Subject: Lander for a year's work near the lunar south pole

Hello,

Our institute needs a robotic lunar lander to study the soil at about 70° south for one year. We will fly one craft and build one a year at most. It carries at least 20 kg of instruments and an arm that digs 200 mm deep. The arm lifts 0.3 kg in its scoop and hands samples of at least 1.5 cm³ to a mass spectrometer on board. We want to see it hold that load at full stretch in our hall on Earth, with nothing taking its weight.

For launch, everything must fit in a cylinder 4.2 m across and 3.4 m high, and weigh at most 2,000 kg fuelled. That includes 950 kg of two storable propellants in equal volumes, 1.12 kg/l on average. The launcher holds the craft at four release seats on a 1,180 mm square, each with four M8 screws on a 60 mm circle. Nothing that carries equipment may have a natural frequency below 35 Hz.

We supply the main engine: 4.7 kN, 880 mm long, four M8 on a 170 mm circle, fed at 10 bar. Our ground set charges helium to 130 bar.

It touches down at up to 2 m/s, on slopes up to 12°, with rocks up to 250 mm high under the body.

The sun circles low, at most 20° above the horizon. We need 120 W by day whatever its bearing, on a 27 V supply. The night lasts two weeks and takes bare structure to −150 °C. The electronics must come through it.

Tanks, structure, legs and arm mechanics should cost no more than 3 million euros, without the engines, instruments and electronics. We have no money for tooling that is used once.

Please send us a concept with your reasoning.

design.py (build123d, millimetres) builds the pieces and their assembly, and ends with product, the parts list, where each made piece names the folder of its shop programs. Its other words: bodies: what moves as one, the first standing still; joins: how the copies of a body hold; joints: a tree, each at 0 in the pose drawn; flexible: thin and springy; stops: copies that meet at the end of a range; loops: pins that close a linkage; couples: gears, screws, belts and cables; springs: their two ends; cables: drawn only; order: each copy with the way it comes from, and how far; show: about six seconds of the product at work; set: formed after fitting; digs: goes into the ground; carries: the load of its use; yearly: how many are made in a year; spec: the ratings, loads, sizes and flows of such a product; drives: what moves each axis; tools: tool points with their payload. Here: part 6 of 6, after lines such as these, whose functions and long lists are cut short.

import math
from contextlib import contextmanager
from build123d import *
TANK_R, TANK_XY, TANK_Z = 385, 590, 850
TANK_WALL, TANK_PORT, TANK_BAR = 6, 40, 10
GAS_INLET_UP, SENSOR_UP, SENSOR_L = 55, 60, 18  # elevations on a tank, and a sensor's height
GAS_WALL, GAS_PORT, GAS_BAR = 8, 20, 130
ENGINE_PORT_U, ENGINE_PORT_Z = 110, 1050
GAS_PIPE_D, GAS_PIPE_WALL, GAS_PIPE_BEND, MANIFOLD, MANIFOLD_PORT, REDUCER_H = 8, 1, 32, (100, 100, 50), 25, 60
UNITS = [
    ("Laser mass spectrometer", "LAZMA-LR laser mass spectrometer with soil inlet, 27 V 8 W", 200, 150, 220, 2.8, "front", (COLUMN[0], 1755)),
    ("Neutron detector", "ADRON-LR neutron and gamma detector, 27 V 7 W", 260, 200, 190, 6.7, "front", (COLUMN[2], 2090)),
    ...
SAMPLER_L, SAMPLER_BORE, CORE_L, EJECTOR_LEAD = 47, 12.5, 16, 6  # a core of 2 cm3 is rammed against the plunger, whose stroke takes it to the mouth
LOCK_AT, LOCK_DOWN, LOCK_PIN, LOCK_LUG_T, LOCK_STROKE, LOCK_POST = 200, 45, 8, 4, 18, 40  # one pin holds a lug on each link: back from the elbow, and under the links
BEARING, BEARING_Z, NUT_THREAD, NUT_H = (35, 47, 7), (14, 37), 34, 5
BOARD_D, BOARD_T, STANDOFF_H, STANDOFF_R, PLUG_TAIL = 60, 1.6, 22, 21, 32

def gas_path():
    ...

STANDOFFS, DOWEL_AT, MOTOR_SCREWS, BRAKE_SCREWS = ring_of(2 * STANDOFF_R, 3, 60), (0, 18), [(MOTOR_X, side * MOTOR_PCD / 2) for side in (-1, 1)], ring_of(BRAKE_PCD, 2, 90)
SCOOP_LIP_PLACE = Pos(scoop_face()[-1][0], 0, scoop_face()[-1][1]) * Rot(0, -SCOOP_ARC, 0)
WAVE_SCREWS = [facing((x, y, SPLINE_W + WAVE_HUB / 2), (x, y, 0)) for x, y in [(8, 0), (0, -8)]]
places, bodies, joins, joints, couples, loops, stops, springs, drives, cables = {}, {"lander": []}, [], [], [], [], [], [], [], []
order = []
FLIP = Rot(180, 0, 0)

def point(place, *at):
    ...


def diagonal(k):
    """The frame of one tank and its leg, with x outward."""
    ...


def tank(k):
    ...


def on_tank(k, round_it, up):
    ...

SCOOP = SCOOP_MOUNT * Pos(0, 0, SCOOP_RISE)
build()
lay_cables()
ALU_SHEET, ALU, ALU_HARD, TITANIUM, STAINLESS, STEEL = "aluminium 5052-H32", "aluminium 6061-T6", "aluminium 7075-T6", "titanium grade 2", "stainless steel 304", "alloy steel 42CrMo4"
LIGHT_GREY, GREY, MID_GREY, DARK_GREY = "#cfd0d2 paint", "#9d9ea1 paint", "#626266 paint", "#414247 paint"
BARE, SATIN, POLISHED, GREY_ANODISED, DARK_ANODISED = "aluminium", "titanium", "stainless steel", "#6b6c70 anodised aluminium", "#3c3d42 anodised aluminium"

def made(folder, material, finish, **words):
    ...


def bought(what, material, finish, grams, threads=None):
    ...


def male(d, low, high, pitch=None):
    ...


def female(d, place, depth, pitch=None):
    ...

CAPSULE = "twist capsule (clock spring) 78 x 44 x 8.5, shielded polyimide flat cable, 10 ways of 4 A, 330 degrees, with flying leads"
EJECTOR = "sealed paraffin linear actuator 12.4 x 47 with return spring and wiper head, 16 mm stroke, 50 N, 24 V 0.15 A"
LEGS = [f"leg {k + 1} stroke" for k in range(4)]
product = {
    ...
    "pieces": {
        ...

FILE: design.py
        "Magnet": {"bought": "MAGNET 3x2"},
        "Dowel": {"bought": "ISO2338 3x10"},
        "Pad dowel": {"bought": "ISO2338 4x14"},
        "Bearing nut": made("bearing_nut", ALU_HARD, BARE, threads=[female(NUT_THREAD, Pos(0, 0, NUT_H), NUT_H, 1)]),
        "Encoder rotor": bought("inductive absolute ring encoder 48 mm, 20 bit, 5 V", "FR4", "green", 3),
        "Encoder stator": bought("inductive absolute ring encoder 48 mm, 20 bit, 5 V", "FR4", "green", 7),
        "Flexspline": bought("strain wave reducer, high-torque cup component set 17, 100 to 1, 51 N m mean at low speed, 70 N m peak", "alloy steel", "bright steel", 30),
        "Clamp ring": made("clamp_ring", ALU_HARD, BARE),
        "Tail bearing inner ring": {"bought": "BEARING 684"},
        "Tail bearing outer ring": {"bought": "BEARING 684"},
        "Circular spline": bought("strain wave reducer, high-torque cup component set 17, 100 to 1, 51 N m mean at low speed, 70 N m peak", "cast iron", "grey steel", 75),
        "Input shaft": made("input_shaft", STEEL, "steel"),
        "Spur wheel": made("spur_wheel", STEEL, "steel"),
        "Wave generator": bought("strain wave reducer, high-torque cup component set 17, 100 to 1, 51 N m mean at low speed, 70 N m peak", "bearing steel", "bright steel", 45, [female(3, place * Pos(0, 0, 1.4), 5.4) for place in WAVE_SCREWS]),
        "Set screw": {"bought": "ISO4026 M3x4"},
        "Motor plate": made("motor_plate", ALU_HARD, GREY_ANODISED),
        "Input bearing inner ring": {"bought": "BEARING 686"},
        "Input bearing outer ring": {"bought": "BEARING 686"},
        "Wave washer": {**bought("wave spring washer 12.6 x 10 x 0.2, 15 N, free height 1.18", "spring steel", "bright steel", 0.07), "flexible": True},
        "Joint gasket": bought("flat gasket 66 x 60 x 0.5", "silicone", "#77787c rubber", 0.4),
        "Gear motor": bought("brushless planetary gear motor 16 mm with Hall sensors, 29 to 1, 24 V 0.46 A, 250 rpm, 0.19 N m, 0.3 peak", STAINLESS, "black steel", 78, [female(2, Pos(0, y) * FLIP, 4.5) for _, y in MOTOR_SCREWS]),
        "Motor shaft": bought("brushless planetary gear motor 16 mm with Hall sensors, 29 to 1, 24 V 0.46 A, 250 rpm, 0.19 N m, 0.3 peak", STAINLESS, "steel", 1.2),
        "Pinion": made("pinion", STEEL, "steel"),
        "Brake body": bought("power-off magnetic brake 28 mm, 0.4 N m, 24 V 6 W", "steel", "steel", 44),
        "Brake disc": bought("power-off magnetic brake 28 mm, 0.4 N m, 24 V 6 W", "steel", "steel", 8),
        "Standoff": bought("hexagon standoff M2.5 x 22, male and female", ALU, BARE, 1.2, [male(2.5, -5, 0), female(2.5, Pos(0, 0, STANDOFF_H), 7)]),
        "Driver board": made("driver_board", "FR4", "green"),
        "Motor cover": made("motor_cover", ALU_HARD, GREY_ANODISED),
        "Joint heater": bought("foil heater 27 V 6 W with thermostat at -30 C, thermal fuse, and a separate contact that is closed under -40 C", "polyimide", "#b5651d plastic", 4),
        "Encoder grommet": bought("flanged cable grommet for a 4 mm hole", "silicone", "#77787c rubber", 0.1),
        "Travel switch": bought("Hall limit switch, 5 V", "PA6-GF30", "black plastic", 1.5),
        "Capsule case": bought(CAPSULE, ALU, GREY_ANODISED, 30),
        "Capsule core": bought(CAPSULE, ALU, GREY_ANODISED, 14),
        "Turret": made("turret", ALU_HARD, GREY_ANODISED),
        "Link bracket": made("link_bracket", ALU_HARD, GREY_ANODISED),
        "Upper arm tube": made("upper_arm_tube", TITANIUM, SATIN),
        "Link end": made("link_end", TITANIUM, SATIN),
        "Link rivet": {**bought("blind rivet ISO 15983 4 x 6, dome, grip 1 to 2.5, 2.7 kN in shear", STAINLESS, POLISHED, 1.1), "set": True},
        "Link grommet": bought("split cable grommet for a 16 mm hole", "silicone", "#77787c rubber", 1),
        "Forearm tube": made("forearm_tube", TITANIUM, SATIN),
        "Arm spectrometer": bought("LIS-TV-RPM infrared spectrometer and stereo camera with its own heater and cold contact, 27 V 5 W", ALU, MID_GREY, 600),
        "Scoop": made("scoop", TITANIUM, SATIN),
        "Scoop mount": made("scoop_mount", ALU_HARD, GREY_ANODISED),
        "Scoop cheek": made("scoop_cheek", TITANIUM, SATIN),
        "Sampling tube": made("sampling_tube", TITANIUM, SATIN),
        "Ejector": bought(EJECTOR, STAINLESS, "steel", 24),
        "Ejector plunger": bought(EJECTOR, STAINLESS, POLISHED, 5),
        **{name: bought(what, ALU, ("#8d8f93 paint", "#55565b paint")[k % 2], 1000 * kg) for k, (name, what, _, _, _, kg, *_) in enumerate(UNITS)},
        **{name: {"bought": f"{'ISO7380' if 'button' in name else 'ISO4762'} {name.split()[1]}"} for name in places if name.startswith("Screw")},
    },
    "bodies": bodies,
    "joins": joins,
    "joints": joints,  # nothing holds an ankle: the ground sets the pad, and the craft's weight keeps it there
    "loops": loops,
    "stops": stops,
    "couples": couples,
    "springs": springs,  # the crush cartridges hold the legs out up to 16 kN; they give once and don't spring back
    "drives": drives,
    "tools": [{"on": "Scoop-1", "at": point(SCOOP * SCOOP_LIP_PLACE), "payload_kg": 0.3}],
    # Supply rails
    #   27 V bus, 40 A: four solar panels (36 V, 4 A each) and the battery, through the power regulator; one fused outlet for each unit that it feeds
    #   27 V arm supply, 4 A fuse on the control board: the heater line straight from it; the logic line behind its cold switch; the drive rail, for two joints at a time, behind that and its stop switch
    #   5 V, 0.5 A and 3.3 V, 0.1 A on each arm board
    #   3 V night rail, 2 A: isotope generator to the night timer, which wakes the power regulator
    # Loads and their cables
    #   arm bus: 4 mm cable from the control unit's middle socket, from plug to plug and through the four twist capsules. Pins: 1 drive rail, 2 logic line, 3 and 4 return, 5 and 6 RS-485, 9 heater line, 10 cold line
    #   arm motors (24 V, 0.46 A, 0.75 A peak) with Hall sensors: three-phase bridge on each joint's driver board, 2.5 mm lead
    #   arm brakes (24 V, 0.25 A): low-side switch on the driver board, 1.4 mm lead; encoders, and a travel switch at each end of each range: its sensor input, 1.2 mm leads to the sensor plug
    #   ejector of the sampling tube (24 V, 0.15 A): second low-side switch on the wrist's driver board, 2 mm lead from pins 7 and 8 of its bus outlet
    #   joint heaters (27 V, 0.22 A each): 1.2 mm lead from the heater line at the bus inlet, which passes the driver board by
    #   driver boards and arm spectrometer: logic line; any heater's cold contact grounds the cold line and holds the cold switch open, so each morning they stay dead until the whole arm is over -40 C
    #   stop: the enable line of the computer in charge, on the control unit's third socket, holds the stop switch; when it drops, the drive rail is dead and the brakes close
    #   computers: one is in charge and the other stands by; each has its own cable to the other, both inertial units, both radios, the valve driver, the radar electronics, the science controller and the arm's control unit
    #   antenna actuators with brakes and resolvers (27 V, 0.4 A): valve driver, 3 mm cables; rod antenna: 3 mm coaxial cable from amplifier 2; low-gain antennas: from amplifier 1; a transfer cable joins the amplifiers
    #   engines, thrusters, valves, helium start valve, launch lock (27 V, 15 A in all), touchdown sensors and transducers: valve driver, 5 and 3 mm cables through the deck
    #   star trackers and sun sensors: shared out between the computers; radar heads and altimeter: radar electronics; cameras and instruments: their controllers
    # Helium: four spheres at 130 bar, 8 mm lines to the reducer on the thrust plate, a gas pipe to the top of each tank at 10 bar; the lower pyro valves vent it after landing
    # Propellant: each tank is filled and drained at its sump; from there a feed pipe runs to the main engine, and an 8 mm line to that tank's valves, which open side by side to two pods and a landing engine
    # Cables and lines are laced to bonded tie bases every 100 mm and beside each plug; the ties aren't drawn
    "cables": cables,
    "order": order,
    "show": [
        {"move": {name: 40 for name in LEGS}, "seconds": 0.5},  # touchdown
        {"move": {"launch lock": LOCK_STROKE}, "seconds": 0.3},
        {"move": {"shoulder": 95, "elbow": 80, "antenna elevation": 50, "antenna azimuth": 60}, "seconds": 1.3},
        {"move": {"azimuth": 20, "shoulder": 160, "elbow": 135, "wrist": 50}, "seconds": 1.2},
        {"move": {"shoulder": 174, "elbow": 128, "wrist": 80}, "seconds": 0.6},  # digging
        {"move": {"shoulder": 170, "elbow": 108, "wrist": 156}, "seconds": 0.7},
        {"move": {"azimuth": 0, "shoulder": 120, "elbow": 120, "wrist": 218}, "seconds": 0.9},
        {"move": {"shoulder": 80, "elbow": 270, "wrist": 130}, "seconds": 1},
        {"move": {"shoulder": 59.5, "elbow": 284, "wrist": 117.5}, "seconds": 0.7},  # the sampling tube stands over the mass spectrometer's funnel
        {"move": {"ejector": CORE_L}, "seconds": 0.3},
    ],
    "digs": ["Scoop-1", "Scoop cheek-1", "Scoop cheek-2", "Sampling tube-1", "Ejector-1", "Ejector plunger-1"],
    "carries": [{"on": [f"{colour} tank bottom-{n}" for colour in ("Yellow", "Teal") for n in (1, 2)], "newtons": 9320}],  # 950 kg of propellant
    "spec": {
        "grams": 800000,  # dry mass
        "volts": 27,
        "loads": [{"in": "Yellow tank bottom-1", "bar": TANK_BAR}, {"in": "Sphere half-1", "bar": GAS_BAR}],
        "flows": [
            {"of": "propellant", "bar": TANK_BAR, "in": point(tank(0), 0, 0, -TANK_R), "out": point(diagonal(0), ENGINE_PORT_U - 10, 0, ENGINE_PORT_Z), "bore": 12},
            {"of": "helium", "bar": TANK_BAR, "in": point(diagonal(0), MANIFOLD[0] / 2 - 10, 0, gas_path()[-1][1]), "out": point(on_tank(0, 180, GAS_INLET_UP), 0, 0, -10), "bore": 6},
        ],
    },
}
